We need a four-wheeled planetary rover testbed for our soil group: one machine, built by our own technicians and students. It will drive on dry beaches and volcanic ash, in dust but not rain. Every wheel is steered and driven, must measure its own drive torque up to a 20 N m stall, and has a small depth camera (68 x 17 x 7.4 mm, micro USB) watching the ground beside it. Wheels are 200 mm across, to match our single-wheel rig, and we'll change tread patterns between campaigns.

Targets: 75 mm/s, 60 N of continuous pull per wheel, 40 mm stones, and wheels that turn 90 degrees either way. All four must stay loaded when the left side climbs 20 degrees while the right side drops 20. Leave 150 mm under the body. With wheels straight it should stay within 1000 long, 800 wide and 1100 high, and under 30 kg before payload, so two people can lift it. Payload is 3 kg on plates with four M4 holes, 120 x 80 apart. It runs three hours at an average 80 W from a 25.2 V battery, which suits our chargers. Our computer hangs outside on a VESA 100 pattern. The colour-and-depth camera (90 x 25 x 25, two M3 threads 45 apart) sits at least 600 mm up, aimed by hand from 10 to 40 degrees below the horizon. I want a red stop button that cuts motor power.

Keep parts and outside work near 20,000 euros, without our computer and cameras. The faculty workshop has manual and CNC mills, lathes, saws, a press, welding and several kinds of 3D printer. Local firms do sheet metal, castings, moulding, grinding, gear cutting, plating and circuit boards. Catalogue parts are fine.

The designer's answer:

At the brief's limits the rover weighs 33 kg with payload, so a wheel carries 33 × 9.81 / 4 = 81 N on level ground. Climbing a 40 mm stone by its own torque takes 81 N × 80 mm = 6.5 N m, and the 60 N pull takes 6 N m. A blocked wheel may reach the 20 N m that has to be measured, which is 200 N at the ground. That last case sizes the fork and the arms.

**Keeping four wheels loaded**

A rigid four-wheeled frame lifts a wheel on uneven ground. A spring at each wheel would cure that, but the wheel's load would then change with its travel and blur the soil measurements. I use two rockers joined by a differential, which holds the body at their mean pitch. A balance beam across the top would do the same job, but takes the space of payload and mast. Bevel gears fit inside the body.

I allow 30 N m on each side gear, about a 90 N push at the mast's top, 650 mm above the axis. Two idlers share it at 15 N m a mesh, so catalogue mitre gears rated 19 N m serve and no gear is cut specially. They run in a greased case closed by the tray above and a cross beam below. Each 42CrMo4 half shaft carries its rocker on a 1 in 10 taper. Drawn on with 15 kN at a friction of 0.12, it holds 15 kN × 0.12 × 5.4 mm / 0.17 = 57 N m without play, above the 45 N m I allow at the stops. There a lever meets a polyurethane buffer 36 mm from the axis, at 25 degrees: 1250 N, or 2.5 MPa.

The rocker arms are 12 × 16 mm bars of 6061, bolted into grooves through a row of holes 10 mm apart, so the 650 mm wheelbase can be changed. A blocked wheel bends an arm with 200 N × 265 mm = 53 N m. At its weakest section, through the junction board's screw holes, that gives 53 N m / 362 mm³ = 146 MPa, and the wheel's 26 mm offset from the arm adds about 22, against about 240 at yield. With the wheel turned 90 degrees the 53 N m twists the arm: 53 N m / 518 mm³ = 102 MPa in shear on the plain bar, against about 140 at yield. But the steering block's groove leaves a wall only 7.9 mm thick, where it makes about 53 N m / 246 mm³ = 215 MPa. That yields, so the arm must be thickened there before release.

**Measuring torque inside a turning wheel**

Motor current would be the cheap measurement, but gear friction spoils it at low load. A sensor that turns with the wheel needs slip rings in the sand. So I hold the flexible cup of a size 14 strain wave set still and let its outer ring turn the wheel. The cup's reaction leaves along a short axle to a hollow 20 N m sensor on the outer leg, where the cable doesn't roll with the wheel. A bearing in that leg takes the axle's share of the load, and the axle's square floats by 0.05 mm a side in the sensor, so it passes on torque only. Seal drag still has to be calibrated out.

This calls for a fork with two legs: the inner one holds the motor tube, on which the hub runs on two bearings 40 mm apart. The motor's gearhead gives 0.2 N m at 860 rpm. Through 101:1, at 70% efficiency, that is 14 N m, so the reducer's 7.8 N m rating governs. Speed is 860 / 101 = 8.5 rpm, or 89 mm/s.

A mould for eight tread rings a year can't pay, and machined treads make each new pattern slow. I print the rings in ASA and slide them onto a turned aluminium drum. Twelve grousers stand 30 degrees apart. With the wheel sunk 15 mm, its leading contact arc is 32 degrees, so one grouser is always in the soil.

**What holds the fork**

The steering axis passes through the tread's middle, so the wheel's weight puts no moment on it. The push does: 78 N at rated wheel torque, 238 mm below the bearing, is 19 N m, and a blocked wheel makes 48. A small reducer's own bearing isn't made for that, and two ball bearings set well apart would raise the arms and body. Instead the fork hangs on a 12 mm kingpin in a 30 mm housing, with a needle thrust bearing on either face of the housing's web and a bronze bush for the side push. The nut's 2 kN preload keeps every needle loaded up to 2 × 2 kN × 19 mm / 4 = 19 N m. At 48 N m one bearing may take 48 / 0.0075 = 6.4 kN on one side, as hard on its needles as about 20 kN all round, against 29 kN static.

The size 8 reducer above then gives torque only. Turning on the spot, at a friction of 1, takes 81 N × 106 mm / 4 = 2.15 N m, and I estimate 0.25 more for bearings and felt. The motor gives 0.04 × 100 × 0.6 = 2.4 N m, equal to the reducer's rating. There is no margin at full weight; the 4.8 N m peak covers short efforts. At 520 rpm the wheel swings at 31 degrees a second. An inductive sensor finds straight ahead at power-up.

**Body, cables and building**

The body is 436 × 270 × 258 mm, in 2 mm laser-cut 5052 sheet screwed to sawn and milled 6061. A welded box would distort and shut in the electronics. Its ends are cut back at 45 degrees below, where the wheel cameras swing under it. The 16 Ah battery is strapped to the belly pan. Its 35 cells of 3.2 Ah, seven in series and five abreast, fit a 150 × 200 × 60 mm case: two layers of 20 places take 131 × 185 × 37 mm. The pan drops out once its sealing tape is peeled off and eight screws and two cable ties are undone. Bearing plates, legs and blocks are milled, with their critical seats bored in one set-up. Hubs and shafts are turned.

Each corner's motor cables leave by a side window, follow the arm and end at a small junction board. From there a short ribbon feeds the steering motor, and loose wires to the wheel motor allow for steering. The lid has an open slot, so cables with plugs fitted can be laid in sideways.

Volcanic ash would get in at the side windows, between the cables in the lid's and the rear panel's grommets, at a 2 mm gap under each side of the lid, at the body's joints and at the corner plugs. So putty fills the windows round their cables, which are tied down just inside, and the gaps in the grommets; tape covers the lid's gaps and the joints. Covers on the corner boards would need openings for the wheels' moving wires; instead the boards are varnished and silicone grease fills their plugs. All this is put on by hand and isn't drawn. The front panel has no spare holes for instruments, as each would need a plug.

The printed camera arms won't stand being used as handles, and one that snaps in a lift can drop the rover on someone's feet. So a carrying handle, cut from 10 mm 6061 plate, is bolted through the arms to each rocker's aluminium centre and hangs below it. The full 33 kg on one handle bends its grip with 324 N × 200 mm / 4 = 16 N m, which on 480 mm³ is 34 MPa, against about 240 at yield. I put the centre of mass some 50 mm above the grips, so each person lifts with both hands to keep the rover from tipping. Two hands fill the 184 mm opening, so the handle must be widened before release. Each handle is to be tested with the full 33 kg before anyone lifts by it. With the handles on, the wheelbase can grow to 730 mm.

The differential is built first, then hung between the side panels. Tray, battery pan, end panels, rockers, corners, deck and lid follow. A tread change means taking the wheel out of its fork: bench work.

**Check against the brief**

- Size: met, with wheels straight: 850 long, 693 wide over the cable straps, 951 high.
- Mass: to be weighed. The chassis is put at 25.3 kg, 0.3 of it carrying handles; with mast, computer and sensors I estimate 28.5.
- Under the body: met, about 165 mm at the lowest cable.
- Speed: met on paper, 89 mm/s. Pull: the drive gives 78 N at the reducer's rating; loose dry sand, with a friction angle of 35 degrees at best, holds about 81 N × 0.7 = 57 N, so 60 N is missed there; the real figure is to be tested. Do you need 60 N on loose sand? That takes at least 60 / 0.7 = 86 N on each wheel, or 35 kg in all, which is over your limit.
- Torque measurement: the sensor covers 20 N m; calibration to be tested.
- Stones: to be tested. 6.5 N m is within the drive, but 90 N of push on the tread's edge equals the steering's peak, so the controller stops a wheel whose steering lags 5 degrees.
- Side-to-side slope: rockers reach 25 degrees; to be tested. I estimate only 4 mm between camera sleeves and body at the worst angles, 1 with the buffers squeezed. Printed arms can flex that much, so the stops must close sooner or the arms be shortened.
- Steering: 90 degrees either way by layout; torque at full weight, 2.4 N m needed and 2.4 there, to be tested; if it falls short, the steering motor and reducer must grow.
- Running time: met on paper, to be tested. A 10 Ah pack would give 25.2 V × 10 Ah / 80 W = 3.15 h, only 5% over three hours, which cold or age would use up. The 16 Ah pack weighs about 1 kg more and, with 30% lost to cold and age, gives 25.2 V × 16 Ah × 0.7 / 80 W = 3.5 h.
- Chargers: open. Seven cells in series fill at 29.4 V; do yours give that? If they stop at 25.2 V, the pack must become six in series.
- Payload and computer patterns: met, with four M4 nuts 120 × 80 mm apart in the rear deck and four M4 holes 100 mm square in the rear panel.
- Main camera: met, 659 mm up and 5 to 45 degrees below the horizon, as the body stands 5 degrees nose up.
- Ground cameras: one at each wheel; their view to be tested.
- Stop button: it opens the motor supply and leaves the logic on; to be tested.
- Treads: met, as bench work.
- Cost: not costed; quotes must be gathered and added up first. Catalogue gears, reducer component sets without housings, printed treads and a fork common to all corners serve it.

Weak spots remain. Above rated wheel torque the kingpin bearings unload on one side and the fork gives. How far that tilts the steering reducer's cup is still to be worked out; larger thrust bearings may be needed. Putty and tape are there against dust, not rain, which limits it to dry weather; how well they keep ash out, and how warm the closed body runs, are to be tested. Two camera leads hang under the belly.

design.py (build123d, millimetres) builds the pieces and their assembly, and ends with product, the parts list, where each made piece names the folder of its shop programs. Its other words: bodies: what moves as one, the first standing still; joins: how the copies of a body hold; joints: a tree, each at 0 in the pose drawn; stops: copies that meet at the end of a range; couples: gears, screws, belts and cables; rolls: how it runs on the floor; order: each copy with the way it comes from, and how far; show: about six seconds of the product at work; along: threaded on before the wire is fixed; carries: the load of its use; yearly: how many are made in a year; spec: the ratings, loads, sizes and flows of such a product; drives: what moves each axis; tools: tool points with their payload; harnesses: wires and cables with their ends, holds and runs, cut to length; tolerances: datums, sizes and fits that matter, by piece. Part 1 of 5:

FILE: design.py
"""Four-wheeled sand rover testbed: two rockers on a bevel differential, four steered and driven sensing wheels.

The front is toward -y, the rover's left toward +x. Corners: 1 front left, 2 rear left, 3 rear right, 4 front right.
"""

import math
from collections import namedtuple
from functools import cache

from build123d import *


PX, NX, PY, NY, PZ, NZ = (1, 0, 0), (-1, 0, 0), (0, 1, 0), (0, -1, 0), (0, 0, 1), (0, 0, -1)
BOTH = (-1, 1)
STANDING, HANGING = (Align.CENTER, Align.CENTER, Align.MIN), (Align.CENTER, Align.CENTER, Align.MAX)

# ---------------------------------------------------------------- standards
PITCH = {2: 0.4, 2.5: 0.45, 3: 0.5, 4: 0.7, 5: 0.8, 6: 1}  # ISO 261 coarse
CLEARANCE = {2: 2.4, 2.5: 2.9, 3: 3.4, 4: 4.5, 5: 5.5}  # ISO 273 medium
COUNTERBORE = {3: 6, 4: 7.5}
CAP_HEAD = {2: (3.8, 1.5), 2.5: (4.5, 2), 3: (5.5, 2.5), 4: (7, 3), 5: (8.5, 4)}  # ISO 4762: head, key
BUTTON_HEAD = {3: (5.7, 2), 4: (7.6, 2.5), 5: (9.5, 3)}  # ISO 7380: head, key
SUNK_HEAD = {2: (4.5, 1.3)}  # ISO 10642: head, key
CLINCH_D, CLINCH_HOLE = 7.9, 5.4  # M4 self-clinching nut
INSERT_D, INSERT_L = 4, 4  # M3 heat-set insert
STANDOFF_D, STANDOFF_L = 4.2, 10  # M3 self-clinching standoff
LEAD_IN = 0.5
GAP = 0.3  # between cut, bent or printed pieces
END_PLAY = 0.1  # between machined faces that must not bear
DOWEL, DOWEL_BORE, DOWEL_L, DOWEL_DEPTH = 3, 1.4, 10, 6  # ISO 8748 coiled pin, and its blind hole

# ---------------------------------------------------------------- skeleton
WHEELBASE, TRACK = 650, 444
WHEEL_R = 100
PIVOT_Z = 290
BODY_PITCH = 5  # nose up on level rockers
ROCKER_RANGE, STEER_RANGE = 25, 90
CAMERA_TILT, TILT_RANGE = 30, 20
WHEEL_TURNS = (5, 46, 0, 98)

# ---------------------------------------------------------------- body, about the middle of the rocker axis
SHEET, BEND_R = 2, 2
HALF_W, HALF_L = 135, 218
TOP_Z, KNEE_Z, FLOOR_Z = 150, -38, -108
IN_W, IN_L, RIM_Z = HALF_W - SHEET, HALF_L - SHEET, TOP_Z - SHEET
FLOOR_L = HALF_L - (KNEE_Z - FLOOR_Z)
SILL_D, SILL_H, SILL_Z, SILL_END_HOLE = 25, 16, -25, 19
FINGER_PITCH, SEAM_Z, FINGER_Z = 37, -31, -18
POST, POST_WALL, POST_FRONT_Z, POST_SIDE_Z = 20, 4, 57, 67
POST_Z = SILL_Z + SILL_H / 2
BLOCK_T = 15
BLOCK_Z = RIM_Z - BLOCK_T / 2
BLOCK_OUTLINE = [(0, 0), (0, 78), (-16, 78), (-45, 16), (-45, 0)]
BRIDGE_T, BRIDGE_W, BRIDGE_LEG, BRIDGE_TOE = 13, 32, 23, (42, 16)  # carries the mast to the panels
BLOCK_FRONT_HOLE, BLOCK_SIDE_HOLE, MARKER_IN, LID_SCREW_IN = 34, 66, 16, (10, 50)
LIP_W, LIP_Z, LID_END, RELIEF = 152, 134, -29, 2
NOTCH_Y, DECK_Z = (-82, 101), 132
DECK_TAB, DECK_TAB_X = 24, 50
WINDOW, WINDOW_Y, WINDOW_Z = 24, 179, 2
EDGING = 1
LID_ENTRY_AT, DECK_GLAND_AT, CHARGE_AT, CHARGE_THREAD = (86, -102), (-96, 70), (96, 70), 12
Gland = namedtuple("Gland", "thread length across height nut_across nut grip")
DECK_GLAND = Gland(12, 8, 15, 21, 18, 5, 4)
GROMMET_HOLE, GROMMET_D, GROMMET_L, LID_GRIP, REAR_GRIP = 16, 22, 10, 10, 7  # slit grommets, closed round cables that are already laid
SLOT_COVER_X, SLOT_COVER_W, SLOT_COVER_SCREW = (92, IN_W), 38, (120, 14.5)
PAYLOAD_AT, PAYLOAD_PITCH = (0, 30), (120, 80)  # four M4 for instruments
PATCH, PATCH_AT = (60, 40, 2), (110, 45)  # hook tape on the right side panel
PANEL_HOLE, STOP_AT, SWITCH_AT = 22.3, (0, 110), (0, 178)  # IEC 60947-5-1 mounting hole
COMPUTER, COMPUTER_Z, VESA = (130, 50, 140), 76, 100  # VESA 100
PORTS_X, PORTS_OUT, REAR_ENTRY_AT = (-46, -24, -4), 20, (34, -5.5)  # its sockets face the ground
BATTERY, BATTERY_PLAY = (150, 200, 60), 1
PAD, PAD_FITTED = (130, 6), 4  # foam, squeezed by a third
STRAP_X, STRAP_Z = BATTERY[0] / 2 + BATTERY_PLAY, BATTERY[2] + PAD_FITTED
RAIL_L, RAIL_W, RAIL_T, RAIL_SCREW, STRAP_Y, STRAP_W = 150, 25, 8, 40, 65, 20
RAIL_X, RAIL_Y = (BATTERY[0] + RAIL_W) / 2 + BATTERY_PLAY, (BATTERY[1] + RAIL_W) / 2 + BATTERY_PLAY
TRAY_W, TRAY_L, TRAY_Z, TRAY_FLANGE = 228, 316, 30, 16
PILLARS = [(-95, 0), (95, 0), (-24, 148), (24, 148)]
TRAY_BRIDGE, TIE_MOUNT, TIE_MOUNT_SCREW, TIE_MOUNT_FOOT = (17, 126), (12, 8, 12), 10, 4
PCB, BOARD_HOLE = 1.6, 3.2
DRIVE_BOARD, DRIVE_BOARD_AT, POWER_BOARD, BOARD_EDGE = (72, 90), (69, 106), (140, 100), 4
USB_HUB, USB_HUB_Y, IMU, IMU_Y, EAR = (40, 82, 24), -105, (30, 30, 14), 82, 10

# ---------------------------------------------------------------- the boards' sockets and their pins
VOLTS = 25.2
QUARTERS = [(1, -1), (1, 1), (-1, 1), (-1, -1)]  # signs of x and y at corners 1 to 4
DRIVE_PLUGS = {"J1": (0, 38), "J2": (-14, -38), "J3": (16, -38), "J4": (30, -16)}  # bus, corner, torque, rocker angle
POWER_PLUGS = {"J1": (-60, -26), "J2": (-56, 26), "J3": (-14, 42), "J8": (14, 42), "J9": (0, -42), "J10": (20, -42),  # battery, main switch, stop, computer, hub, charger
               **{f"J{4 + k}": (46 * s, 42 * t) for k, (s, t) in enumerate(QUARTERS)}}
BUS_PINS = ["VMOTOR", "GND", "VLOGIC", "RUN", "CAN_H", "CAN_L"]
CORNER_PINS = ["WHEEL_P", "WHEEL_N", "STEER_P", "STEER_N", "+5V", "GND", "WHEEL_A", "WHEEL_B", "STEER_A", "STEER_B", "HOME"]
HOME_PINS = ["+5V", "HOME", "GND"]
WHEEL_PINS = ["WHEEL_P", "WHEEL_N", "+5V", "GND", "WHEEL_A", "WHEEL_B"]
RIBBON_PINS = {1: "STEER_P", 2: "+5V", 3: "GND", 4: "STEER_N", 6: "STEER_A", 8: "STEER_B"}
TORQUE_PINS, ANGLE_PINS, COMPUTER_PINS = ["+3V3", "BRIDGE_P", "BRIDGE_N", "GND"], ["+5V", "ANGLE", "GND"], ["+12V", "GND", "CAN_H", "CAN_L"]

# ---------------------------------------------------------------- differential: 30 N m through the gears, 45 N m from a rocker to its stop
MODULE, TEETH, FACE, BACKLASH = 2.5, 20, 12, 0.15  # 15 N m and 720 N a mesh
GEAR_TOE, GEAR_BACK, GEAR_HUB, GEAR_BORE = 20, 48, 34, 15  # from the apex
CARRIER_BEARING, PIVOT_BEARING = (15, 28, 7), (12, 28, 8)  # 6902 and 6001
PIVOT_SEAL = (12, 22, 4)
SHAFT_D, SHAFT_MID_D, STUB_D, STUB_FLAT = 12, 18, 6, 0.5
PLATE_T, CARRIER_X, CARRIER_W, CARRIER_PASSAGE, CARRIER_FOOT = 12, 50, 100.4, 24, (40, 30)  # foot: screws, dowels
CHEEK_X = IN_W - PLATE_T
CHEEK_W, CHEEK_Z, CHEEK_WINDOW, CHEEK_SCREW = 136, (7, 75), (104, 40, 44), (24, -2)
CHEEK_FOOT_W, CHEEK_FOOT = 64, (25, 17)  # screws, dowels
CROSS_W, CROSS_T, CROSS_Z = 110, 6, -30
SIDE_T, SIDE_SCREW, TRAY_SCREW = 5, 11, 25  # carrier, cross beam and tray close a case round the greased gears
IDLER_D, IDLER_END, IDLER_COLLAR, BUSH_FLANGE = 12, 8, 15, (21, 2)
Key = namedtuple("Key", "width length middle floor top")  # DIN 6885; floor and top of its keyways from the axis
GEAR_KEY, COLLAR_KEY = Key(5, 25, 35, 4.5, 9.8), Key(3, 16, 192, 3.6, 6.8)  # 100 MPa on the gear's; the collar's only clocks its taper
STOP_X, STOP_PIN, BUFFER_D, BUFFER_H, BUFFER_Y = 92, (6, 28), 25, 10, 36  # 1250 N and 2.5 MPa on a buffer, which gives 1.5 degrees
LEVER_R, LEVER_HUB, LEVER_TIP = -CROSS_Z - BUFFER_H, STOP_PIN[1] / 2, 4

# ---------------------------------------------------------------- rockers, about the rocker axis
ROCKER_X, ROCKER_L, ROCKER_H = (182, 200), 380, 24
BOSS_W, BOSS_TOP = 56, 22
ARM_X, ARM_Z, ARM_W, ARM_H, ARM_ROOT = 196, -25, 12, 16, 50
ARM_ROW = range(60, 181, 10)  # the row of holes that sets the wheelbase
HANDLE_X, HANDLE_Z, HANDLE_SCREW = (ARM_X + ARM_W / 2, ARM_X + ARM_W / 2 + 10), (-95, -77), ARM_ROW[4]  # its grip hangs 40 below the rocker, for two hands
COLLAR_D, COLLAR_END, COLLAR_PCD = 32, 206, 26
COLLAR_SPIGOT, COLLAR_L = 20, 25
COLLAR_START = COLLAR_END - COLLAR_L
TAPER, TAPER_END = 10, 203.5  # 1 in 10; drawn on with 15 kN, it holds 57 N m without play
NUT_D, NUT_PITCH, NUT_ACROSS, NUT_H, THREAD_RELIEF = 8, 1, 13, 6.8, (6.5, 2)  # ISO 4032, fine pitch
SHAFT_END, STUB_END = 215, 228
FRAME_X, FRAME_W, FRAME_Z = (212, 217), 48, (-32, 74)
FRAME_RAILS, FRAME_RAIL, FRAME_SCREW, FRAME_FOOT, STRUT = (14, 68), (6, 134, 12), 61, 50, 9
ANGLE_D, ANGLE_L, ANGLE_SCREW, ANGLE_EAR = 30, 20, 20, 6
MAGNET_D, MAGNET_L, MAGNET_GAP, FRAME_HOLE = 12, 10, 1.5, 18  # the sensor has no bearing, and the loaded shaft bends 0.5

# ---------------------------------------------------------------- strain wave cup component sets
CupSet = namedtuple("CupSet", [
    "d", "width", "pcd",  # circular spline: outer diameter h7, width, bolt circle
    "boss", "bore", "boss_pcd",  # the flexspline's boss: diameter, bore H7, bolt circle
    "screws", "hole",  # on either bolt circle, class 12.9
    "length", "pitch_d",  # over all; of the teeth
    "hub", "hub_out", "shaft", "set_screw"])  # input hub: diameter, how far it stands out, bore H7, two set screws at 90 degrees
WHEEL_SET = CupSet(50, 6, 44, 23, 11, 17, 6, 3.5, 28.5, 35.56, 14.6, 4, 6, 3)  # size 14
STEER_SET = CupSet(30, 4, 25.5, 12.5, 5, 9, 6, 2.2, 22.1, 20.32, 8.3, 3.1, 3, 2)  # size 8

# ---------------------------------------------------------------- steering and fork, about the steering axis on the ground; +x is outboard
STEER_X, STEER_W, STEER_Z, STEER_SIDE_SCREW = (-20, 18), 36, (259, 271), 6.5
TONGUE_H, TONGUE_L = 8, 4  # takes the wheel's push from the steering block into the arm
UNIT_D, UNIT_FLANGE, UNIT_FLANGE_T, UNIT_SCREW, UNIT_GAP = 30, 32, 5, 13, 0.8
STEER_MOTOR_D, STEER_MOTOR_Z = 16, (269.5, 286, 311, 320)  # face, motor, encoder, top
ENCODER_RIM, GEARHEAD_SEAM = (18, 1.5), 5  # the cap's lip; the seam of the gearhead's adapter ring
STEER_BOSS, STEER_MOTOR_PCD, STEER_SHAFT, STEER_SHAFT_L, STEER_FLAT_L = 7, 12, 3, 12.5, 8
STEER_POCKET, STEER_RELIEF, STEER_WALL, ACCESS_D = 8, 21.5, 2, 2.5  # in the block: the spline's seat, the motor's wall, a way to the set screws
STEER_SPLINE_Z = (STEER_Z[0] + STEER_POCKET - STEER_SET.width, STEER_Z[0] + STEER_POCKET)
STEER_WALL_Z, STEER_SHAFT_END = STEER_MOTOR_Z[0] - STEER_WALL, STEER_MOTOR_Z[0] - STEER_SHAFT_L
STEER_CUP_Z, STEER_CUP_BOSS_T, CUP_ROOM = STEER_SPLINE_Z[1] + STEER_SET.hub_out - STEER_SET.length, 1.7, 1
BEAM_X, BEAM_W, BEAM_Z, BEAM_SCREW = (-59, 123), 30, (224, 236), 8
# The fork hangs on a kingpin. Its nut preloads a needle thrust bearing on either face of the housing's web; these take the wheel's
# weight and tilting moment, a bush in the web takes the push, and the reducer gives torque only
KINGPIN_D, KINGPIN_PITCH, KINGPIN_THREAD = 12, 1, 6
KINGPIN_PILOT, KINGPIN_TIP, STEER_CLAMP_BORE = 1.4, (2.8, 3.5), 3  # the pilot centres the flexspline, the tip its clamp ring
THRUST_D, THRUST_CAGE, THRUST_WASHER, THRUST_PLAY, THRUST_ROOM = 26, 2, 1, 0.1, 26.4  # AXK 1226 between two AS 1226
WEB_T, KINGPIN_BUSH, HOUSING_SPIGOT = 3.2, 14, 1.5
FELT_T, FELT_BORE = 1, 25.4  # squeezed in the gap under the housing, and stretched onto the washer there
LOCK_NUT_D, LOCK_NUT_FACE, LOCK_NUT_H, LOCK_NUT_SLOT, LOCK_NUT_ROOM = 22, 17, 4, (3, 1.5), 23  # DIN 981 KM 1
THRUST_H, BEAM_FLOOR = THRUST_CAGE + 2 * THRUST_WASHER, 6
WEB_Z = (BEAM_Z[1] + UNIT_GAP, BEAM_Z[1] + UNIT_GAP + WEB_T)
THRUST_Z = (WEB_Z[0] - THRUST_H, WEB_Z[1])  # where each bearing begins
LOCK_NUT_Z = THRUST_Z[0] - BEAM_FLOOR
KINGPIN_END, KINGPIN_HEAD_Z = LOCK_NUT_Z - LOCK_NUT_H - LEAD_IN, (THRUST_Z[1] + THRUST_H, STEER_CUP_Z - CUP_ROOM)
KINGPIN_KEY = Key(4, BEAM_FLOOR, LOCK_NUT_Z + BEAM_FLOOR / 2, 3.5, 7.8)
LEG_W, OUTER_T, OUTER_FOOT, INNER_T, SHOULDER_Z, SHOULDER_SCREW = 50, 10, 77, 8, 214, 20
OUTER_X, INNER_X = BEAM_X[1] - OUTER_T, BEAM_X[0] - INNER_T
REBATE = 1  # with a dowel, it sets each leg square and in line on the beam
BEAM_END, OUTER_TOP = BEAM_X[0] - REBATE, BEAM_Z[0] + REBATE
HOME_W, HOME_L, HOME_Y, HOME_GAP, HOME_SCREW = 8, 34, 24, 1.5, 3.5
HOME_X = STEER_X[0] + HOME_W / 2
VANE_R, VANE_T, VANE_SWEEP, VANE_SCREW = (23, 34), 1, STEER_RANGE + 10, (-41, 7)
V_RING, V_RING_ROOM = (5, 7), 56  # V-40A: section, fitted width
SENSOR, SENSOR_L, SENSOR_COVER, SENSOR_SCREW, SENSOR_PILOT, SENSOR_GLAND = 40, 16, 3, 15, 1.5, (7, 8, 4)
LEG_BEARING, LEG_SEAT_DEPTH, LEG_RELIEF, SENSOR_BORE = (10, 19, 5), 7, 16, 14  # a 6800 carries the axle past the sensor
LEG_STRAP_Y, LEG_STRAP_Z, LEG_STRAP_W, SENSOR_CABLE, STRAP_LOOP = (0, 19, 19, 19), (152, 205, 205, 200), 12, 4, 4.4  # where each strap holds its cable
CAP_X, CAP_Y, CAP_TOP = (-78, -57), (-42, 46), 238
HEAD_W, HEAD_Y, HEAD_H, HEAD_SCREWS, HEAD_LIP = 26, -33, 12, (-14, 18), 1
FRONT_HEAD_X, HEAD_Z = -150, 164
REAR_HEAD_X = -135  # shorter, as the body's tail hangs lower
HEADS_X = (FRONT_HEAD_X, REAR_HEAD_X, REAR_HEAD_X, FRONT_HEAD_X)
HANGER_X, HANGER, BRACE, STAY_Y = -88, 8, 30, -24
TOF = (17, 68, 7.4)
JUNCTION_W, JUNCTION_Y, JUNCTION_SCREWS, JUNCTION_LIFT = 14, (-14, 70), (17, 65), 3
JUNCTION_X = -TONGUE_L / 2  # the board's screws stand in the middle of the wall behind the arm's groove
JUNCTION_PLUGS = {"J1": 52.5, "J2": 0, "J3": 29.5, "J4": 41.5}  # body cable, steering ribbon, wheel wires, home sensor

# ---------------------------------------------------------------- wheel, along its axle from the tread's middle; +z is outboard
TREAD_R, TREAD_W, RIB_W = 93.5, 106, 9
GROUSERS, GROUSER_T = 12, 5
COVER_D, RIM_PCD, RIM_SCREWS = 180, 168, 4
EDGE = TREAD_W / 2
RING_W = EDGE - 0.2  # the covers bear on the drum, not on the printed rings
DRUM_D, DRUM_BORE, DRUM_WALL, DRUM_FLANGE = 176, 160, 2, 8
LUG_D, LUG_R, LUG_DEPTH = 10, 91, 6
SPIGOT, DISC_T, DISC_BORE, DISC_RELIEF = 2, 2, 43, 48
DISC_POCKET, DISC_POCKETS = 40, 7  # the hatch takes the place of one
TUBE_START = -EDGE - DISC_T - V_RING[1]
HATCH, HATCH_R, HATCH_WINDOW, HATCH_SCREW, HATCH_T = (40, 52), 57, (28, 30), 21, 1
CONE_RIM, CONE_R, CONE_TIP, NOSE_D, NOSE_END = 3, 78, 88, 36, 96
CONE_FLOOR = (24, 81)
WHEEL_BEARING, AXLE_BEARING, NOSE_SEAL = (40, 52, 7), (15, 28, 7), (15, 24, 7)  # 6808 and 6902
MOTOR_D, GEARHEAD_D, MOTOR_Z = 25, 26, (-110, -99, -45, -9)  # tail, motor, gearhead, face
MOTOR_BOSS, MOTOR_PCD, MOTOR_SHAFT = 13, 20, 6
MOTOR_SHOULDER, MOTOR_SHOULDER_Z, MOTOR_SHAFT_END = 8, -6, 6.5
TUBE_END, TUBE_SPIGOT, TUBE_COLLAR, TUBE_PCD = -6, (28, 3), 43, 34
SLEEVE_D, SLEEVE_END, SLEEVE_PCD = 66, 4, 59
WAVE_Z, CUP_BOSS_T, CLAMP_T = -3, 3, 2
WAVE_SPACER, WAVE_WASHER = (6.1, 8, 3), (2.7, 8, 0.8)  # an end screw clamps the wave generator between them
SPLINE_D, SPLINE_PCD, CUP_BOSS, CUP_BORE, CUP_PCD = WHEEL_SET.d, WHEEL_SET.pcd, WHEEL_SET.boss, WHEEL_SET.bore, WHEEL_SET.boss_pcd
SPLINE_Z = (WAVE_Z + WHEEL_SET.hub_out, WAVE_Z + WHEEL_SET.hub_out + WHEEL_SET.width)
WAVE_SET_Z, CUP_END = WAVE_Z + WHEEL_SET.hub_out / 2, WAVE_Z + WHEEL_SET.length
HUB_FLANGE, HUB_ROOM, HUB_FLOOR, HUB_SEAT, HUB_END = 14, 38, 33, 37, 46
AXLE_FLANGE, AXLE_COLLAR, AXLE_END = 35, 18, OUTER_X + LEG_SEAT_DEPTH
CLIP_GROOVE, CLIP_SLOT, CLIP_Z = 14.3, 1.1, HUB_SEAT + AXLE_BEARING[2]  # DIN 471 15 x 1
CLIP_T, CLIP_LUG, CLIP_B, CLIP_HOLE, CLIP_WIDE, CLIP_GAP = 1, 3.6, 2.2, 1.7, 3.4, 3.3
HUB_CLIP_GROOVE, HUB_CLIP_SLOT = 29.4, 1.3  # DIN 472 28 x 1.2; it holds the axle against the flexspline's pull
HUB_CLIP_T, HUB_CLIP_LUG, HUB_CLIP_B, HUB_CLIP_HOLE, HUB_CLIP_GAP = 1.2, 4.8, 2.9, 2, 5.4
SQUARE, SQUARE_D, SQUARE_L = 11, 14, 7  # DIN 79 square drive, as long as the sensor's measuring side
SENSOR_Z = OUTER_X - SENSOR_L
SQUARE_ROOM = 1  # between the axle's shoulder and the sensor
SQUARE_START, SQUARE_END = SENSOR_Z - SQUARE_ROOM, SENSOR_Z + SQUARE_L

# ---------------------------------------------------------------- mast and camera, in the body's frame
PROFILE, SLOT, SLOT_LIP, SLOT_W, SLOT_DEPTH, PROFILE_BORE = 20, 6, 2, 11.6, 6, 4.2  # 20 x 20 profile, slot 6
MAST_Y, MAST_L, FOOT_L, FOOT_SCREW = -150, 500, 100, 35
OUTRIGGER_L, OUTRIGGER_Z = 105, 295
FOOT_Y = MAST_Y + PROFILE
BRACKET, BRACKET_HOLE, SMALL_BRACKET, SMALL_BRACKET_HOLE, BRACKET_T = 28, 19, 20, 14.5, 4.5
TILT_Y, TILT_Z = -265, 347
YOKE_IN, YOKE_T, YOKE_CHEEK, YOKE_R, YOKE_PAD = 50, 5, (78, 72), 20, 3
YOKE_BASE_Y, YOKE_BASE_T, YOKE_SCREWS = (-12, 40), 4.6, (12, 32)
YOKE_FOOT = OUTRIGGER_Z + PROFILE / 2 - TILT_Z
CAMERA, CAMERA_BACK, CAMERA_SCREW, CAMERA_PORT_Y = (90, 25, 25), -2, 22.5, -13
CRADLE_R, CRADLE_T, TRUNNION, CLAMP_R, TICK_STEP = 17, 5, (10, 3), 11, 10
TILT_SLEEVE, TILT_WASHER = (6, 6), (9, 0.8)
MARKER_D, MARKER_BASE, MARKER_Z = 19, 30, 17


# ---------------------------------------------------------------- hole tables
Bore = namedtuple("Bore", "kind d at along depth through head")


def tapped(size, points, along, depth, through=False):
    return [Bore("tap", size, p, along, depth, through, None) for p in points]


def plain(d, points, along, depth):
    return [Bore("drill", d, p, along, depth, True, None) for p in points]


def clear(size, points, along, depth, sunk=0):
    """Clearance holes for a screw size, counterbored if sunk."""
    return [Bore("drill", CLEARANCE[size], p, along, depth, True, (COUNTERBORE[size], sunk) if sunk else None) for p in points]


def reamed(d, points, along, depth, through=True):
    return [Bore("ream", d, p, along, depth, through, None) for p in points]


def dowel_holes(points, along):
    return reamed(DOWEL, points, along, DOWEL_DEPTH, False)


def circle_of(count, pcd, z, start=0):
    angles = [math.radians(start + 360 * k / count) for k in range(count)]
    return [(pcd / 2 * math.cos(a), pcd / 2 * math.sin(a), z) for a in angles]


def hub_threads(size):
    """A wave generator's two set screw holes, from its bore outward."""
    return [h for x, y in ((1, 0), (0, -1)) for h in tapped(
        size.set_screw, [(x * size.shaft / 2, y * size.shaft / 2, size.width + size.hub_out / 2)], (x, y, 0), (size.hub - size.shaft) / 2, True)]


def board_corners(size):
    return [(s * (size[0] / 2 - BOARD_EDGE), t * (size[1] / 2 - BOARD_EDGE)) for s in BOTH for t in BOTH]


def core_depth(hole):
    """How deep a blind hole is drilled."""
    return hole.depth + (3 * PITCH[hole.d] if hole.kind == "tap" else 0)


STANDOFFS = [(s * DRIVE_BOARD_AT[0] + x, t * DRIVE_BOARD_AT[1] + y) for s, t in QUARTERS for x, y in board_corners(DRIVE_BOARD)] + board_corners(POWER_BOARD)
EAR_Y = [y + s * (size[1] + EAR) / 2 for y, size in ((USB_HUB_Y, USB_HUB), (IMU_Y, IMU)) for s in BOTH]
MAST_FIXINGS = [(-FOOT_SCREW, FOOT_Y), (FOOT_SCREW, FOOT_Y), (0, MAST_Y)]
PLATE_MIDDLES = (CARRIER_X + PLATE_T / 2, CHEEK_X + PLATE_T / 2)
FOOT_SCREWS, FOOT_DOWELS = ([(s * x, t * y, CROSS_Z) for s in (1, -1) for x, y in zip(PLATE_MIDDLES, ys) for t in BOTH] for ys in zip(CARRIER_FOOT, CHEEK_FOOT))
PAYLOAD_NUTS = [(PAYLOAD_AT[0] + s * PAYLOAD_PITCH[0] / 2, PAYLOAD_AT[1] + t * PAYLOAD_PITCH[1] / 2, DECK_Z) for s, t in QUARTERS]
LID_NUTS = [(SLOT_COVER_SCREW[0], LID_ENTRY_AT[1] + s * SLOT_COVER_SCREW[1], RIM_Z) for s in BOTH]

END_SILL_SCREWS = clear(4, [(k * FINGER_PITCH, -HALF_L, SILL_Z) for k in (-2, 0, 2)], PY, SHEET)
END_POST_SCREWS = clear(4, [(s * (IN_W - POST / 2), -HALF_L, POST_FRONT_Z) for s in BOTH], PY, SHEET)
END_TOP_SCREWS = clear(4, [(s * (IN_W - BLOCK_FRONT_HOLE), -HALF_L, BLOCK_Z) for s in BOTH], PY, SHEET)
FINGER_SCREWS = [h for s in BOTH for h in clear(4, [(k * FINGER_PITCH, s * HALF_L, SILL_Z) for k in (-3, -1, 1, 3)], (0, -s, 0), SHEET)]
SIDE_SILL_SCREWS = clear(4, [(HALF_W, s * (IN_L - SILL_END_HOLE), SILL_Z) for s in BOTH], NX, SHEET)
SIDE_POST_SCREWS = clear(4, [(HALF_W, s * (IN_L - POST / 2), POST_SIDE_Z) for s in BOTH], NX, SHEET)
SIDE_TOP_SCREWS = clear(4, [(HALF_W, s * (IN_L - BLOCK_SIDE_HOLE), BLOCK_Z) for s in BOTH], NX, SHEET)
SIDE_CHEEK_SCREWS = clear(4, [(HALF_W, s * CHEEK_SCREW[0], CHEEK_SCREW[1]) for s in BOTH], NX, SHEET)
FRAME_SCREWS = clear(4, [(HALF_W + FRAME_RAIL[0], s * FRAME_SCREW, z) for z in FRAME_RAILS for s in BOTH], NX, FRAME_RAIL[0] + SHEET)
COMPUTER_SCREWS = clear(4, [(s * VESA / 2, -IN_L, COMPUTER_Z + t * VESA / 2) for s, t in QUARTERS], NY, SHEET)
FLOOR_SCREWS = clear(4, [(s * x, t * y, FLOOR_Z) for s, t in QUARTERS for x, y in ((RAIL_SCREW, RAIL_Y), (RAIL_X, RAIL_SCREW))], PZ, SHEET)  # the first two hold tie mounts
LID_SCREWS = clear(4, [(s * (IN_W - LID_SCREW_IN[0]), LID_SCREW_IN[1] - IN_L, TOP_Z) for s in BOTH], NZ, SHEET)
MARKER_HOLES = clear(4, [(s * (IN_W - MARKER_IN), MARKER_IN - IN_L, TOP_Z) for s in BOTH], NZ, SHEET)
LID_HOLES = LID_SCREWS + MARKER_HOLES + clear(5, [(*p, TOP_Z) for p in MAST_FIXINGS], NZ, SHEET) + plain(CLINCH_HOLE, LID_NUTS, PZ, SHEET)
SLOT_COVER_SCREWS = clear(4, [(*p[:2], TOP_Z + SHEET) for p in LID_NUTS], NZ, SHEET)
BRIDGE_SCREWS = clear(5, [(*p, RIM_Z - BRIDGE_T) for p in MAST_FIXINGS], PZ, BRIDGE_T)
DECK_SCREWS = clear(4, [(*p, DECK_Z + SHEET) for p in PILLARS], NZ, SHEET)
TRAY_SCREWS = clear(4, [(s * PLATE_MIDDLES[0], t * TRAY_SCREW, TRAY_Z + SHEET) for s, t in QUARTERS], NZ, SHEET)
PILLAR_SCREWS = clear(4, [(*p, TRAY_Z) for p in PILLARS], PZ, SHEET)
MODULE_SCREWS = clear(3, [(0, y, TRAY_Z) for y in EAR_Y], PZ, SHEET)
TIE_HOLES = plain(4, [(s * TRAY_BRIDGE[0] + 4 * t, TRAY_BRIDGE[1], TRAY_Z) for s, t in QUARTERS], PZ, SHEET)
TRAY_HOLES = TRAY_SCREWS + PILLAR_SCREWS + MODULE_SCREWS + TIE_HOLES + plain(STANDOFF_D, [(*p, TRAY_Z) for p in STANDOFFS], PZ, SHEET)
STRAP_SCREWS = clear(4, [(s * RAIL_X, 0, RAIL_T + SHEET) for s in BOTH], NZ, SHEET)
CROSS_SCREWS = clear(5, [(x, y, z - CROSS_T) for x, y, z in FOOT_SCREWS], PZ, CROSS_T)
CARRIER_SCREWS = clear(4, [(s * PLATE_MIDDLES[0], -CARRIER_W / 2 - SIDE_T, t * SIDE_SCREW) for s, t in QUARTERS], PY, SIDE_T)
CARRIER_DOWELS = dowel_holes([(s * PLATE_MIDDLES[0], -CARRIER_W / 2, 0) for s in BOTH], PY)
ARM_ROW_HOLES = clear(4, [(ARM_W / 2, WHEELBASE / 2 - y, 0) for y in ARM_ROW], NX, ARM_W)
HANDLE_SCREWS = clear(4, [(HANDLE_X[1], s * HANDLE_SCREW, ARM_Z) for s in BOTH], NX, HANDLE_X[1] - HANDLE_X[0])
COLLAR_SCREWS, COLLAR_DOWELS = (6, 30), (2, 60)  # count, first angle


def on_rocker(count, start):
    """A collar's hole pattern on the rocker's outer face."""
    return [(x, y, -down) for down, y, x in circle_of(count, COLLAR_PCD, ROCKER_X[1], start)]


def collar_holes(pitch):
    """The pattern is turned against the keyway by the body's pitch."""
    thick = COLLAR_END - ROCKER_X[1]
    screws, dowels = (circle_of(count, COLLAR_PCD, COLLAR_END, start + pitch) for count, start in (COLLAR_SCREWS, COLLAR_DOWELS))
    return clear(3, screws, NZ, thick) + reamed(DOWEL, dowels, NZ, thick)


UNIT_SCREWS = clear(3, [(s * UNIT_SCREW, t * UNIT_SCREW, STEER_Z[1]) for s, t in QUARTERS], NZ, STEER_Z[1] - STEER_Z[0], sunk=4.5)
STEER_MOTOR_SCREWS = clear(2, circle_of(2, STEER_MOTOR_PCD, STEER_WALL_Z, 90), PZ, STEER_WALL)
STEER_SPLINE_THREADS = tapped(2, circle_of(STEER_SET.screws, STEER_SET.pcd, STEER_Z[1]), NZ, STEER_Z[1] - STEER_SPLINE_Z[1], True)
STEER_CUP_SCREWS = clear(2, circle_of(STEER_SET.screws, STEER_SET.boss_pcd, STEER_CUP_Z + STEER_CUP_BOSS_T + CLAMP_T), NZ, CLAMP_T)
STEER_GENERATOR_Z = STEER_SPLINE_Z[1] - GAP  # its hub points down into the cup
STEER_ACCESS = plain(ACCESS_D, [(STEER_X[0] - TONGUE_L, 0, STEER_GENERATOR_Z - STEER_SET.width - STEER_SET.hub_out / 2)], PX, TONGUE_L - STEER_X[0] - STEER_SET.d / 2 + LEAD_IN)
OUTER_LEG_SCREWS = clear(4, [(OUTER_X + OUTER_T / 2, s * BEAM_SCREW, BEAM_Z[1]) for s in BOTH], NZ, BEAM_Z[1] - BEAM_Z[0], sunk=4.5)
INNER_LEG_SCREWS = clear(4, [(INNER_X, s * BEAM_SCREW, sum(BEAM_Z) / 2) for s in BOTH], PX, INNER_T, sunk=4)
LEG_DOWELS = dowel_holes([(OUTER_X + OUTER_T / 2, 0, OUTER_TOP)], PZ) + dowel_holes([(BEAM_END, 0, sum(BEAM_Z) / 2)], PX)
BLOCK_THREADS = tapped(5, [(STEER_X[0] - TONGUE_L, s * STEER_SIDE_SCREW, PIVOT_Z + ARM_Z) for s in BOTH], PX, 10)  # at 8 kN each the joint stays shut to 67 N m
VANE_SCREWS = clear(3, [(VANE_SCREW[0], s * VANE_SCREW[1], VANE_T / 2) for s in BOTH], NZ, VANE_T)
HOME_SCREWS = clear(2.5, [(HOME_W / 2, 0, PIVOT_Z + ARM_Z + s * HOME_SCREW) for s in BOTH], NX, HOME_W)
SENSOR_SCREWS = clear(4, [(BEAM_X[1], s * SENSOR_SCREW, WHEEL_R + t * SENSOR_SCREW) for s, t in QUARTERS], NX, OUTER_T, sunk=5)
TUBE_SCREWS = clear(3, [(INNER_X, y, WHEEL_R + z) for y, z, _ in circle_of(4, TUBE_PCD, 0, 45)], PX, TUBE_START - INNER_X)
SENSOR_ARM_SCREWS = clear(3, [(INNER_X + INNER_T / 2, s * SHOULDER_SCREW, CAP_TOP) for s in BOTH], NZ, CAP_TOP - SHOULDER_Z, sunk=14)
MOTOR_SCREWS = clear(2.5, circle_of(3, MOTOR_PCD, TUBE_END, 60), NZ, TUBE_END - MOTOR_Z[3])
HUB_SCREWS = clear(3, circle_of(4, SLEEVE_PCD, HUB_FLANGE, 45), NZ, HUB_FLANGE - SLEEVE_END)
SPLINE_SCREWS = clear(3, circle_of(6, SPLINE_PCD, SPLINE_Z[0]), PZ, SPLINE_Z[1] - SPLINE_Z[0])
CUP_SCREWS = clear(3, circle_of(6, CUP_PCD, CUP_END - CUP_BOSS_T - CLAMP_T), PZ, CLAMP_T + CUP_BOSS_T)
DISC_RIM_SCREWS = clear(3, circle_of(RIM_SCREWS, RIM_PCD, -EDGE - DISC_T, 45), PZ, DISC_T)
DISC_HUB_SCREWS = clear(3, circle_of(4, SLEEVE_PCD, -EDGE - DISC_T, 45), PZ, DISC_T)
HATCH_SCREWS = clear(3, [(HATCH_R, s * HATCH_SCREW, -EDGE - DISC_T - HATCH_T) for s in BOTH], PZ, HATCH_T)
CONE_SCREWS = clear(3, circle_of(RIM_SCREWS, RIM_PCD, EDGE + CONE_RIM), NZ, CONE_RIM)
YOKE_BASE_SCREWS = clear(5, [(0, y, YOKE_FOOT + YOKE_BASE_T) for y in YOKE_SCREWS], NZ, YOKE_BASE_T)
CAMERA_SCREWS = clear(3, [(s * CAMERA_SCREW, CAMERA_BACK + CRADLE_T, 0) for s in BOTH], NY, CRADLE_T)
ANGLE_SCREWS = clear(3, [(FRAME_X[1] + ANGLE_EAR, s * ANGLE_SCREW, 0) for s in BOTH], NX, ANGLE_EAR)

HOLES = {
    "Sill": tapped(4, [(k * FINGER_PITCH, -IN_L, SILL_Z) for k in range(-3, 4)], PY, 10)
    + [h for s in BOTH for h in tapped(4, [(s * IN_W, SILL_END_HOLE - IN_L, SILL_Z)], (-s, 0, 0), 10)],
    "Corner post": [h for s in BOTH for h in tapped(4, [(s * POST / 2, 0, POST_SIDE_Z)], (-s, 0, 0), POST_WALL, True)]
    + tapped(4, [(0, -POST / 2, POST_FRONT_Z)], PY, POST_WALL, True) + tapped(4, [(0, POST / 2, WINDOW_Z + TIE_MOUNT_SCREW)], NY, POST_WALL, True),
    "Corner block": tapped(4, [(-MARKER_IN, MARKER_IN, BLOCK_T / 2), (-LID_SCREW_IN[0], LID_SCREW_IN[1], BLOCK_T / 2)], NZ, BLOCK_T, True)
    + tapped(4, [(-BLOCK_FRONT_HOLE, 0, 0)], PY, 10) + tapped(4, [(0, BLOCK_SIDE_HOLE, 0)], NX, 10),
    "Mast bridge": BRIDGE_SCREWS + tapped(4, [(*h.at[:2], RIM_Z - BRIDGE_T) for h in LID_SCREWS + MARKER_HOLES], PZ, BRIDGE_T, True)
    + tapped(4, [(h.at[0], -IN_L, BLOCK_Z) for h in END_TOP_SCREWS], PY, 10)
    + [h for s in BOTH for h in tapped(4, [(s * IN_W, BLOCK_SIDE_HOLE - IN_L, BLOCK_Z)], (-s, 0, 0), 10)],
    "Floor rail": tapped(4, [(0, s * y, RAIL_T) for y in (RAIL_SCREW, STRAP_Y) for s in BOTH], NZ, RAIL_T, True),
    "Cross beam": clear(5, FOOT_SCREWS, NZ, CROSS_T) + reamed(DOWEL, FOOT_DOWELS, NZ, CROSS_T)
    + tapped(6, [(s * STOP_X, t * BUFFER_Y, CROSS_Z) for s, t in QUARTERS], NZ, CROSS_T, True),
    "Pivot cheek": tapped(4, [(CHEEK_X, *h.at[1:]) for h in FRAME_SCREWS + SIDE_CHEEK_SCREWS], PX, PLATE_T, True)
    + tapped(5, FOOT_SCREWS[2:4], PZ, 12) + dowel_holes(FOOT_DOWELS[2:4], PZ),
    "Carrier end": tapped(5, FOOT_SCREWS[:2], PZ, 12) + dowel_holes(FOOT_DOWELS[:2], PZ)
    + [h for s in BOTH for h in dowel_holes([(PLATE_MIDDLES[0], s * CARRIER_W / 2, 0)], (0, -s, 0))]
    + tapped(4, [(PLATE_MIDDLES[0], s * TRAY_SCREW, TRAY_Z) for s in BOTH], NZ, 10)
    + [h for s in BOTH for h in tapped(4, [(PLATE_MIDDLES[0], s * CARRIER_W / 2, t * SIDE_SCREW) for t in BOTH], (0, -s, 0), 10)],
    "Carrier side": CARRIER_SCREWS + reamed(IDLER_END, [(0, -CARRIER_W / 2 - SIDE_T, 0)], PY, SIDE_T)
    + reamed(DOWEL, [(h.at[0], -CARRIER_W / 2 - SIDE_T, 0) for h in CARRIER_DOWELS], PY, SIDE_T),
    "Half shaft": tapped(4, [(0, 0, GEAR_TOE + LEAD_IN)], PZ, 10) + plain(STOP_PIN[0], [(-SHAFT_MID_D / 2, 0, STOP_X)], PX, SHAFT_MID_D),
    "Stop lever": plain(STOP_PIN[0], [(-LEVER_HUB, 0, STOP_X)], PX, LEVER_HUB + LEVER_R + 1),
    "Left rocker collar": collar_holes(BODY_PITCH),
    "Right rocker collar": collar_holes(-BODY_PITCH),
    "Rocker centre": tapped(4, [(ARM_X - ARM_W / 2, s * y, ARM_Z) for y in (ARM_ROW[0], HANDLE_SCREW, ARM_ROW[6], ARM_ROW[-1]) for s in BOTH], NX, ARM_X - ARM_W / 2 - ROCKER_X[0], True)
    + tapped(3, on_rocker(*COLLAR_SCREWS), NX, 8) + reamed(DOWEL, on_rocker(*COLLAR_DOWELS), NX, ROCKER_X[1] - ROCKER_X[0]),
    "Rocker arm": ARM_ROW_HOLES + clear(5, [(ARM_W / 2, s * STEER_SIDE_SCREW, 0) for s in BOTH], NX, ARM_W)
    + tapped(2.5, [(ARM_W / 2, HOME_Y, s * HOME_SCREW) for s in BOTH], NX, 5)
    + [h for s in BOTH for h in tapped(3, [(JUNCTION_X, y, s * ARM_H / 2) for y in JUNCTION_SCREWS], (0, 0, -s), 7)],  # either edge can lie on top
    "Steering block": UNIT_SCREWS + STEER_MOTOR_SCREWS + STEER_SPLINE_THREADS + BLOCK_THREADS + STEER_ACCESS,
    "Steering housing": tapped(3, [(*h.at[:2], STEER_Z[0]) for h in UNIT_SCREWS], NZ, UNIT_FLANGE_T, True),
    "Kingpin": tapped(2, [(*h.at[:2], STEER_CUP_Z) for h in STEER_CUP_SCREWS], NZ, 3),
    "Fork beam": OUTER_LEG_SCREWS + reamed(KINGPIN_D, [(0, 0, THRUST_Z[0])], NZ, BEAM_FLOOR)
    + tapped(4, [(BEAM_END, *h.at[1:]) for h in INNER_LEG_SCREWS], PX, 11) + LEG_DOWELS + tapped(3, [(*h.at[:2], BEAM_Z[1]) for h in VANE_SCREWS], NZ, 6),
    "Outer leg": SENSOR_SCREWS + tapped(4, [(*h.at[:2], OUTER_TOP) for h in OUTER_LEG_SCREWS], NZ, 11) + dowel_holes([LEG_DOWELS[0].at], NZ),
    "Inner leg": INNER_LEG_SCREWS + TUBE_SCREWS + tapped(3, [(*h.at[:2], SHOULDER_Z) for h in SENSOR_ARM_SCREWS], NZ, 8)
    + reamed(DOWEL, [LEG_DOWELS[1].at], NX, INNER_T - REBATE),
    "Motor tube": MOTOR_SCREWS + tapped(3, circle_of(4, TUBE_PCD, TUBE_START, 45), PZ, 9),
    "Hub sleeve": tapped(3, circle_of(4, SLEEVE_PCD, -EDGE, 45), PZ, 8) + tapped(3, circle_of(4, SLEEVE_PCD, SLEEVE_END, 45), NZ, 8),
    "Hub": HUB_SCREWS + tapped(3, circle_of(6, SPLINE_PCD, SPLINE_Z[1]), PZ, 7),
    "Axle": tapped(3, circle_of(6, CUP_PCD, CUP_END), PZ, 6),
    "Drum": tapped(3, circle_of(RIM_SCREWS, RIM_PCD, -EDGE, 45), PZ, DRUM_FLANGE, True) + tapped(3, circle_of(RIM_SCREWS, RIM_PCD, EDGE), NZ, DRUM_FLANGE, True),
    "Inner disc": clear(3, [(*h.at[:2], -EDGE) for h in DISC_RIM_SCREWS + DISC_HUB_SCREWS], NZ, DISC_T)
    + tapped(3, [(*h.at[:2], SPIGOT - EDGE) for h in HATCH_SCREWS], NZ, DISC_T + SPIGOT, True),
    "Mast": tapped(5, [(0, 0, 0)], PZ, 12),
    # tapped holes of bought units
    "Computer": tapped(4, [(h.at[0], -HALF_L, h.at[2]) for h in COMPUTER_SCREWS], NY, 8),
    "USB hub": tapped(3, [(0, s * (USB_HUB[1] + EAR) / 2, 0) for s in BOTH], PZ, 5, True),
    "Inertial unit": tapped(3, [(0, s * (IMU[1] + EAR) / 2, 0) for s in BOTH], PZ, 5, True),
    "Deck pillar": tapped(4, [(0, 0, 0)], PZ, 10) + tapped(4, [(0, 0, DECK_Z - TRAY_Z - SHEET)], NZ, 10),
    "Steering wave generator": hub_threads(STEER_SET),
    "Steering gearhead": tapped(2, circle_of(2, STEER_MOTOR_PCD, STEER_MOTOR_Z[0], 90), PZ, 4),
    "Wheel gearhead": tapped(2.5, circle_of(3, MOTOR_PCD, MOTOR_Z[3], 60), NZ, 4),
    "Wheel motor shaft": tapped(2.5, [(0, 0, MOTOR_SHAFT_END)], NZ, 6),
    "Wheel wave generator": hub_threads(WHEEL_SET),
    "Torque sensor": tapped(4, [(s * SENSOR_SCREW, t * SENSOR_SCREW, OUTER_X) for s, t in QUARTERS], NZ, 5.8),
    "Angle sensor rotor": tapped(3, [(-MAGNET_D / 2, 0, STUB_END - MAGNET_L / 2)], PX, MAGNET_D / 2 - 2, True),
    "Mast camera": tapped(3, [(s * CAMERA_SCREW, CAMERA_BACK, 0) for s in BOTH], NY, 4),
    "Slot nut": tapped(5, [(0, 0, 0.5)], NZ, 3.7, True),
}

# ---------------------------------------------------------------- sockets of bought units
Socket = namedtuple("Socket", "by at out row")
MOUTHS = {"USB-A": (13, 5.6, 0.5), "USB-C": (9, 3.4, 1.5), "micro USB": (7.5, 2.6, 0.8), "barrel": (6, 6, 2.9), "XT60": (14, 7, 1), "pluggable 3.81 4": (16.6, 7.4, 0.5)}
SOCKETS = {
    "USB hub": [Socket("USB-A", (8, 11 * k, USB_HUB[2]), PZ, PX) for k in range(-3, 4)]
    + [Socket("USB-C", (-11, 0, USB_HUB[2]), PZ, PY), Socket("barrel", (-11, 30, USB_HUB[2]), PZ, PY)],
    "Computer": [Socket(by, (x, -HALF_L - PORTS_OUT, COMPUTER_Z - COMPUTER[2] / 2), NZ, PX) for by, x in zip(("pluggable 3.81 4", "USB-A", "USB-A"), PORTS_X)],
    "Inertial unit": [Socket("micro USB", (0, IMU[1] / 2, 10), PY, PX)],
    "Battery": [Socket("XT60", (-BATTERY[0] / 2, -88, 36), NX, PZ)],
    "Mast camera": [Socket("USB-C", (-CAMERA[0] / 2, CAMERA_PORT_Y, 0), NX, PZ)],
    "Ground camera": [Socket("micro USB", (0, TOF[1] / 2, 0), PY, PX)],
}

# ---------------------------------------------------------------- half sections of turned pieces: (radius, z) or (radius, z, chamfer), outside and inside
C = LEAD_IN
SLIP, CLOSE = 0.02, 0.01  # off the radius of a pilot, and of a seat that carries torque
FLAT_PLAY, FLAT_BAND = 0.05, 0.02  # off each milled flat that goes in between two faces, and how closely it is held
PRESS, SLIDE = 0.003, 0.005  # on a ground bearing journal's radius, k5; off it, g6
SEAT_R, GEAR_SEAT_R, TUBE_R = SHAFT_D / 2 - CLOSE, GEAR_BORE / 2 - CLOSE, WHEEL_BEARING[0] / 2 - SLIP
AXLE_R, AXLE_END_R = (size[0] / 2 - SLIDE for size in (AXLE_BEARING, LEG_BEARING))
JOURNAL_R = [size[0] / 2 + PRESS for size in (CARRIER_BEARING, PIVOT_BEARING)]
JOURNALS = [(CARRIER_X + PLATE_T - CARRIER_BEARING[2], CARRIER_X + PLATE_T), (CHEEK_X - END_PLAY, CHEEK_X - END_PLAY + PIVOT_BEARING[2])]
TAPER_TIP_R, COLLAR_TIP_R = (SEAT_R - (z - COLLAR_START) / TAPER / 2 for z in (TAPER_END, COLLAR_END))
IDLER_HALF = [(IDLER_COLLAR / 2, GEAR_TOE - GAP, 0.3), (IDLER_D / 2 - CLOSE, GEAR_TOE - GAP), (IDLER_D / 2 - CLOSE, (CARRIER_W - END_PLAY) / 2, 0.2),
              (IDLER_END / 2 - CLOSE, (CARRIER_W - END_PLAY) / 2), (IDLER_END / 2 - CLOSE, CARRIER_W / 2 + SIDE_T, C)]
COLLAR_SECTION = ([(COLLAR_SPIGOT / 2 - SLIP, COLLAR_START, C), (COLLAR_SPIGOT / 2 - SLIP, ROCKER_X[1]), (COLLAR_D / 2, ROCKER_X[1], 0.3), (COLLAR_D / 2, COLLAR_END, 0.3)],
                  [(SEAT_R, COLLAR_START, C), (COLLAR_TIP_R, COLLAR_END)])
# Each bearing is tight on one ring only: on the half shafts the inner, in the wheels and legs the outer.
PIVOT_SEAT = PIVOT_BEARING[1] + 0.01  # H7
WHEEL_SEAT, AXLE_SEAT, LEG_SEAT = (size[1] - 0.02 for size in (WHEEL_BEARING, AXLE_BEARING, LEG_BEARING))  # N7
KINGPIN_R, KINGPIN_BUSH_Z = KINGPIN_D / 2 - CLOSE, (WEB_Z[0] + END_PLAY, WEB_Z[1] - END_PLAY)
KINGPIN_BUSH_FIT = 0.015  # on the radius: tight in the web, free on the kingpin; its bore is sized after pressing
HOUSING_BLANK = 44  # the flange as turned, before it is milled square
TURNED = {
    "Half shaft": ([(GEAR_SEAT_R, GEAR_TOE + C, C), (GEAR_SEAT_R, JOURNALS[0][0] - C), *[(JOURNAL_R[0], z) for z in JOURNALS[0]], (SHAFT_MID_D / 2 - SLIP, JOURNALS[0][1], 0.3),
                    (SHAFT_MID_D / 2 - SLIP, JOURNALS[1][0], 0.3), *[(JOURNAL_R[1], z) for z in JOURNALS[1]], (SEAT_R, JOURNALS[1][1] + C), (SEAT_R, COLLAR_START),
                    (TAPER_TIP_R, TAPER_END), (NUT_D / 2, TAPER_END), (NUT_D / 2, SHAFT_END, 0.7), (STUB_D / 2 - SLIP, SHAFT_END), (STUB_D / 2 - SLIP, STUB_END, C)], []),
    "Left rocker collar": COLLAR_SECTION,
    "Right rocker collar": COLLAR_SECTION,
    "Gear spacer": ([(SHAFT_MID_D / 2, GEAR_BACK, 0.3), (SHAFT_MID_D / 2, JOURNALS[0][0])], [(GEAR_BORE / 2 + 0.05, GEAR_BACK, 0.3), (GEAR_BORE / 2 + 0.05, JOURNALS[0][0])]),
    "Idler pin": ([*[(r, -z, *edge) for r, z, *edge in IDLER_HALF[::-1]], *IDLER_HALF], []),
    "Steering housing": ([(UNIT_D / 2, WEB_Z[0], C), (UNIT_D / 2, STEER_Z[0] - UNIT_FLANGE_T), (HOUSING_BLANK / 2, STEER_Z[0] - UNIT_FLANGE_T), (HOUSING_BLANK / 2, STEER_Z[0]),
                          (STEER_SET.d / 2 - CLOSE, STEER_Z[0]), (STEER_SET.d / 2 - CLOSE, STEER_Z[0] + HOUSING_SPIGOT, 0.3)],
                         [(KINGPIN_BUSH / 2, WEB_Z[0], 0.3), (KINGPIN_BUSH / 2, WEB_Z[1]), (THRUST_ROOM / 2, WEB_Z[1]), (THRUST_ROOM / 2, STEER_Z[0] + HOUSING_SPIGOT, C)]),
    "Kingpin": ([(KINGPIN_R, KINGPIN_END, 0.7), (KINGPIN_R, KINGPIN_HEAD_Z[0]), *[(THRUST_D / 2, z, 0.3) for z in KINGPIN_HEAD_Z], (STEER_SET.boss / 2, KINGPIN_HEAD_Z[1]),
                 (STEER_SET.boss / 2, STEER_CUP_Z), (STEER_SET.bore / 2 - CLOSE, STEER_CUP_Z), (STEER_SET.bore / 2 - CLOSE, STEER_CUP_Z + KINGPIN_PILOT, 0.3),
                 (KINGPIN_TIP[0] / 2, STEER_CUP_Z + KINGPIN_PILOT), (KINGPIN_TIP[0] / 2, STEER_CUP_Z + KINGPIN_TIP[1], C)], []),
    "Kingpin bush": tuple([(r + KINGPIN_BUSH_FIT, KINGPIN_BUSH_Z[0]), (r + KINGPIN_BUSH_FIT, KINGPIN_BUSH_Z[1], 0.3)] for r in (KINGPIN_BUSH / 2, KINGPIN_R)),
    "Motor tube": ([(TUBE_SPIGOT[0] / 2 - SLIP, TUBE_START - TUBE_SPIGOT[1], 0.3), (TUBE_SPIGOT[0] / 2 - SLIP, TUBE_START), (TUBE_R, TUBE_START, C),
                    (TUBE_R, WHEEL_BEARING[2] - EDGE + END_PLAY), (TUBE_COLLAR / 2, WHEEL_BEARING[2] - EDGE + END_PLAY, 0.3), (TUBE_COLLAR / 2, TUBE_END - WHEEL_BEARING[2], 0.3),
                    (TUBE_R, TUBE_END - WHEEL_BEARING[2]), (TUBE_R, TUBE_END, C)],
                   [(GEARHEAD_D / 2 + 0.1, TUBE_START - TUBE_SPIGOT[1], 0.3), (GEARHEAD_D / 2 + 0.1, MOTOR_Z[3]), (MOTOR_BOSS / 2, MOTOR_Z[3], 0.3), (MOTOR_BOSS / 2, TUBE_END)]),
    "Hub sleeve": ([(SLEEVE_D / 2 - SLIP, -EDGE, C), (SLEEVE_D / 2 - SLIP, SLEEVE_END, C)],
                   [(WHEEL_SEAT / 2, -EDGE, C), (WHEEL_SEAT / 2, TUBE_END), (SPLINE_D / 2, TUBE_END), (SPLINE_D / 2, SLEEVE_END, C)]),
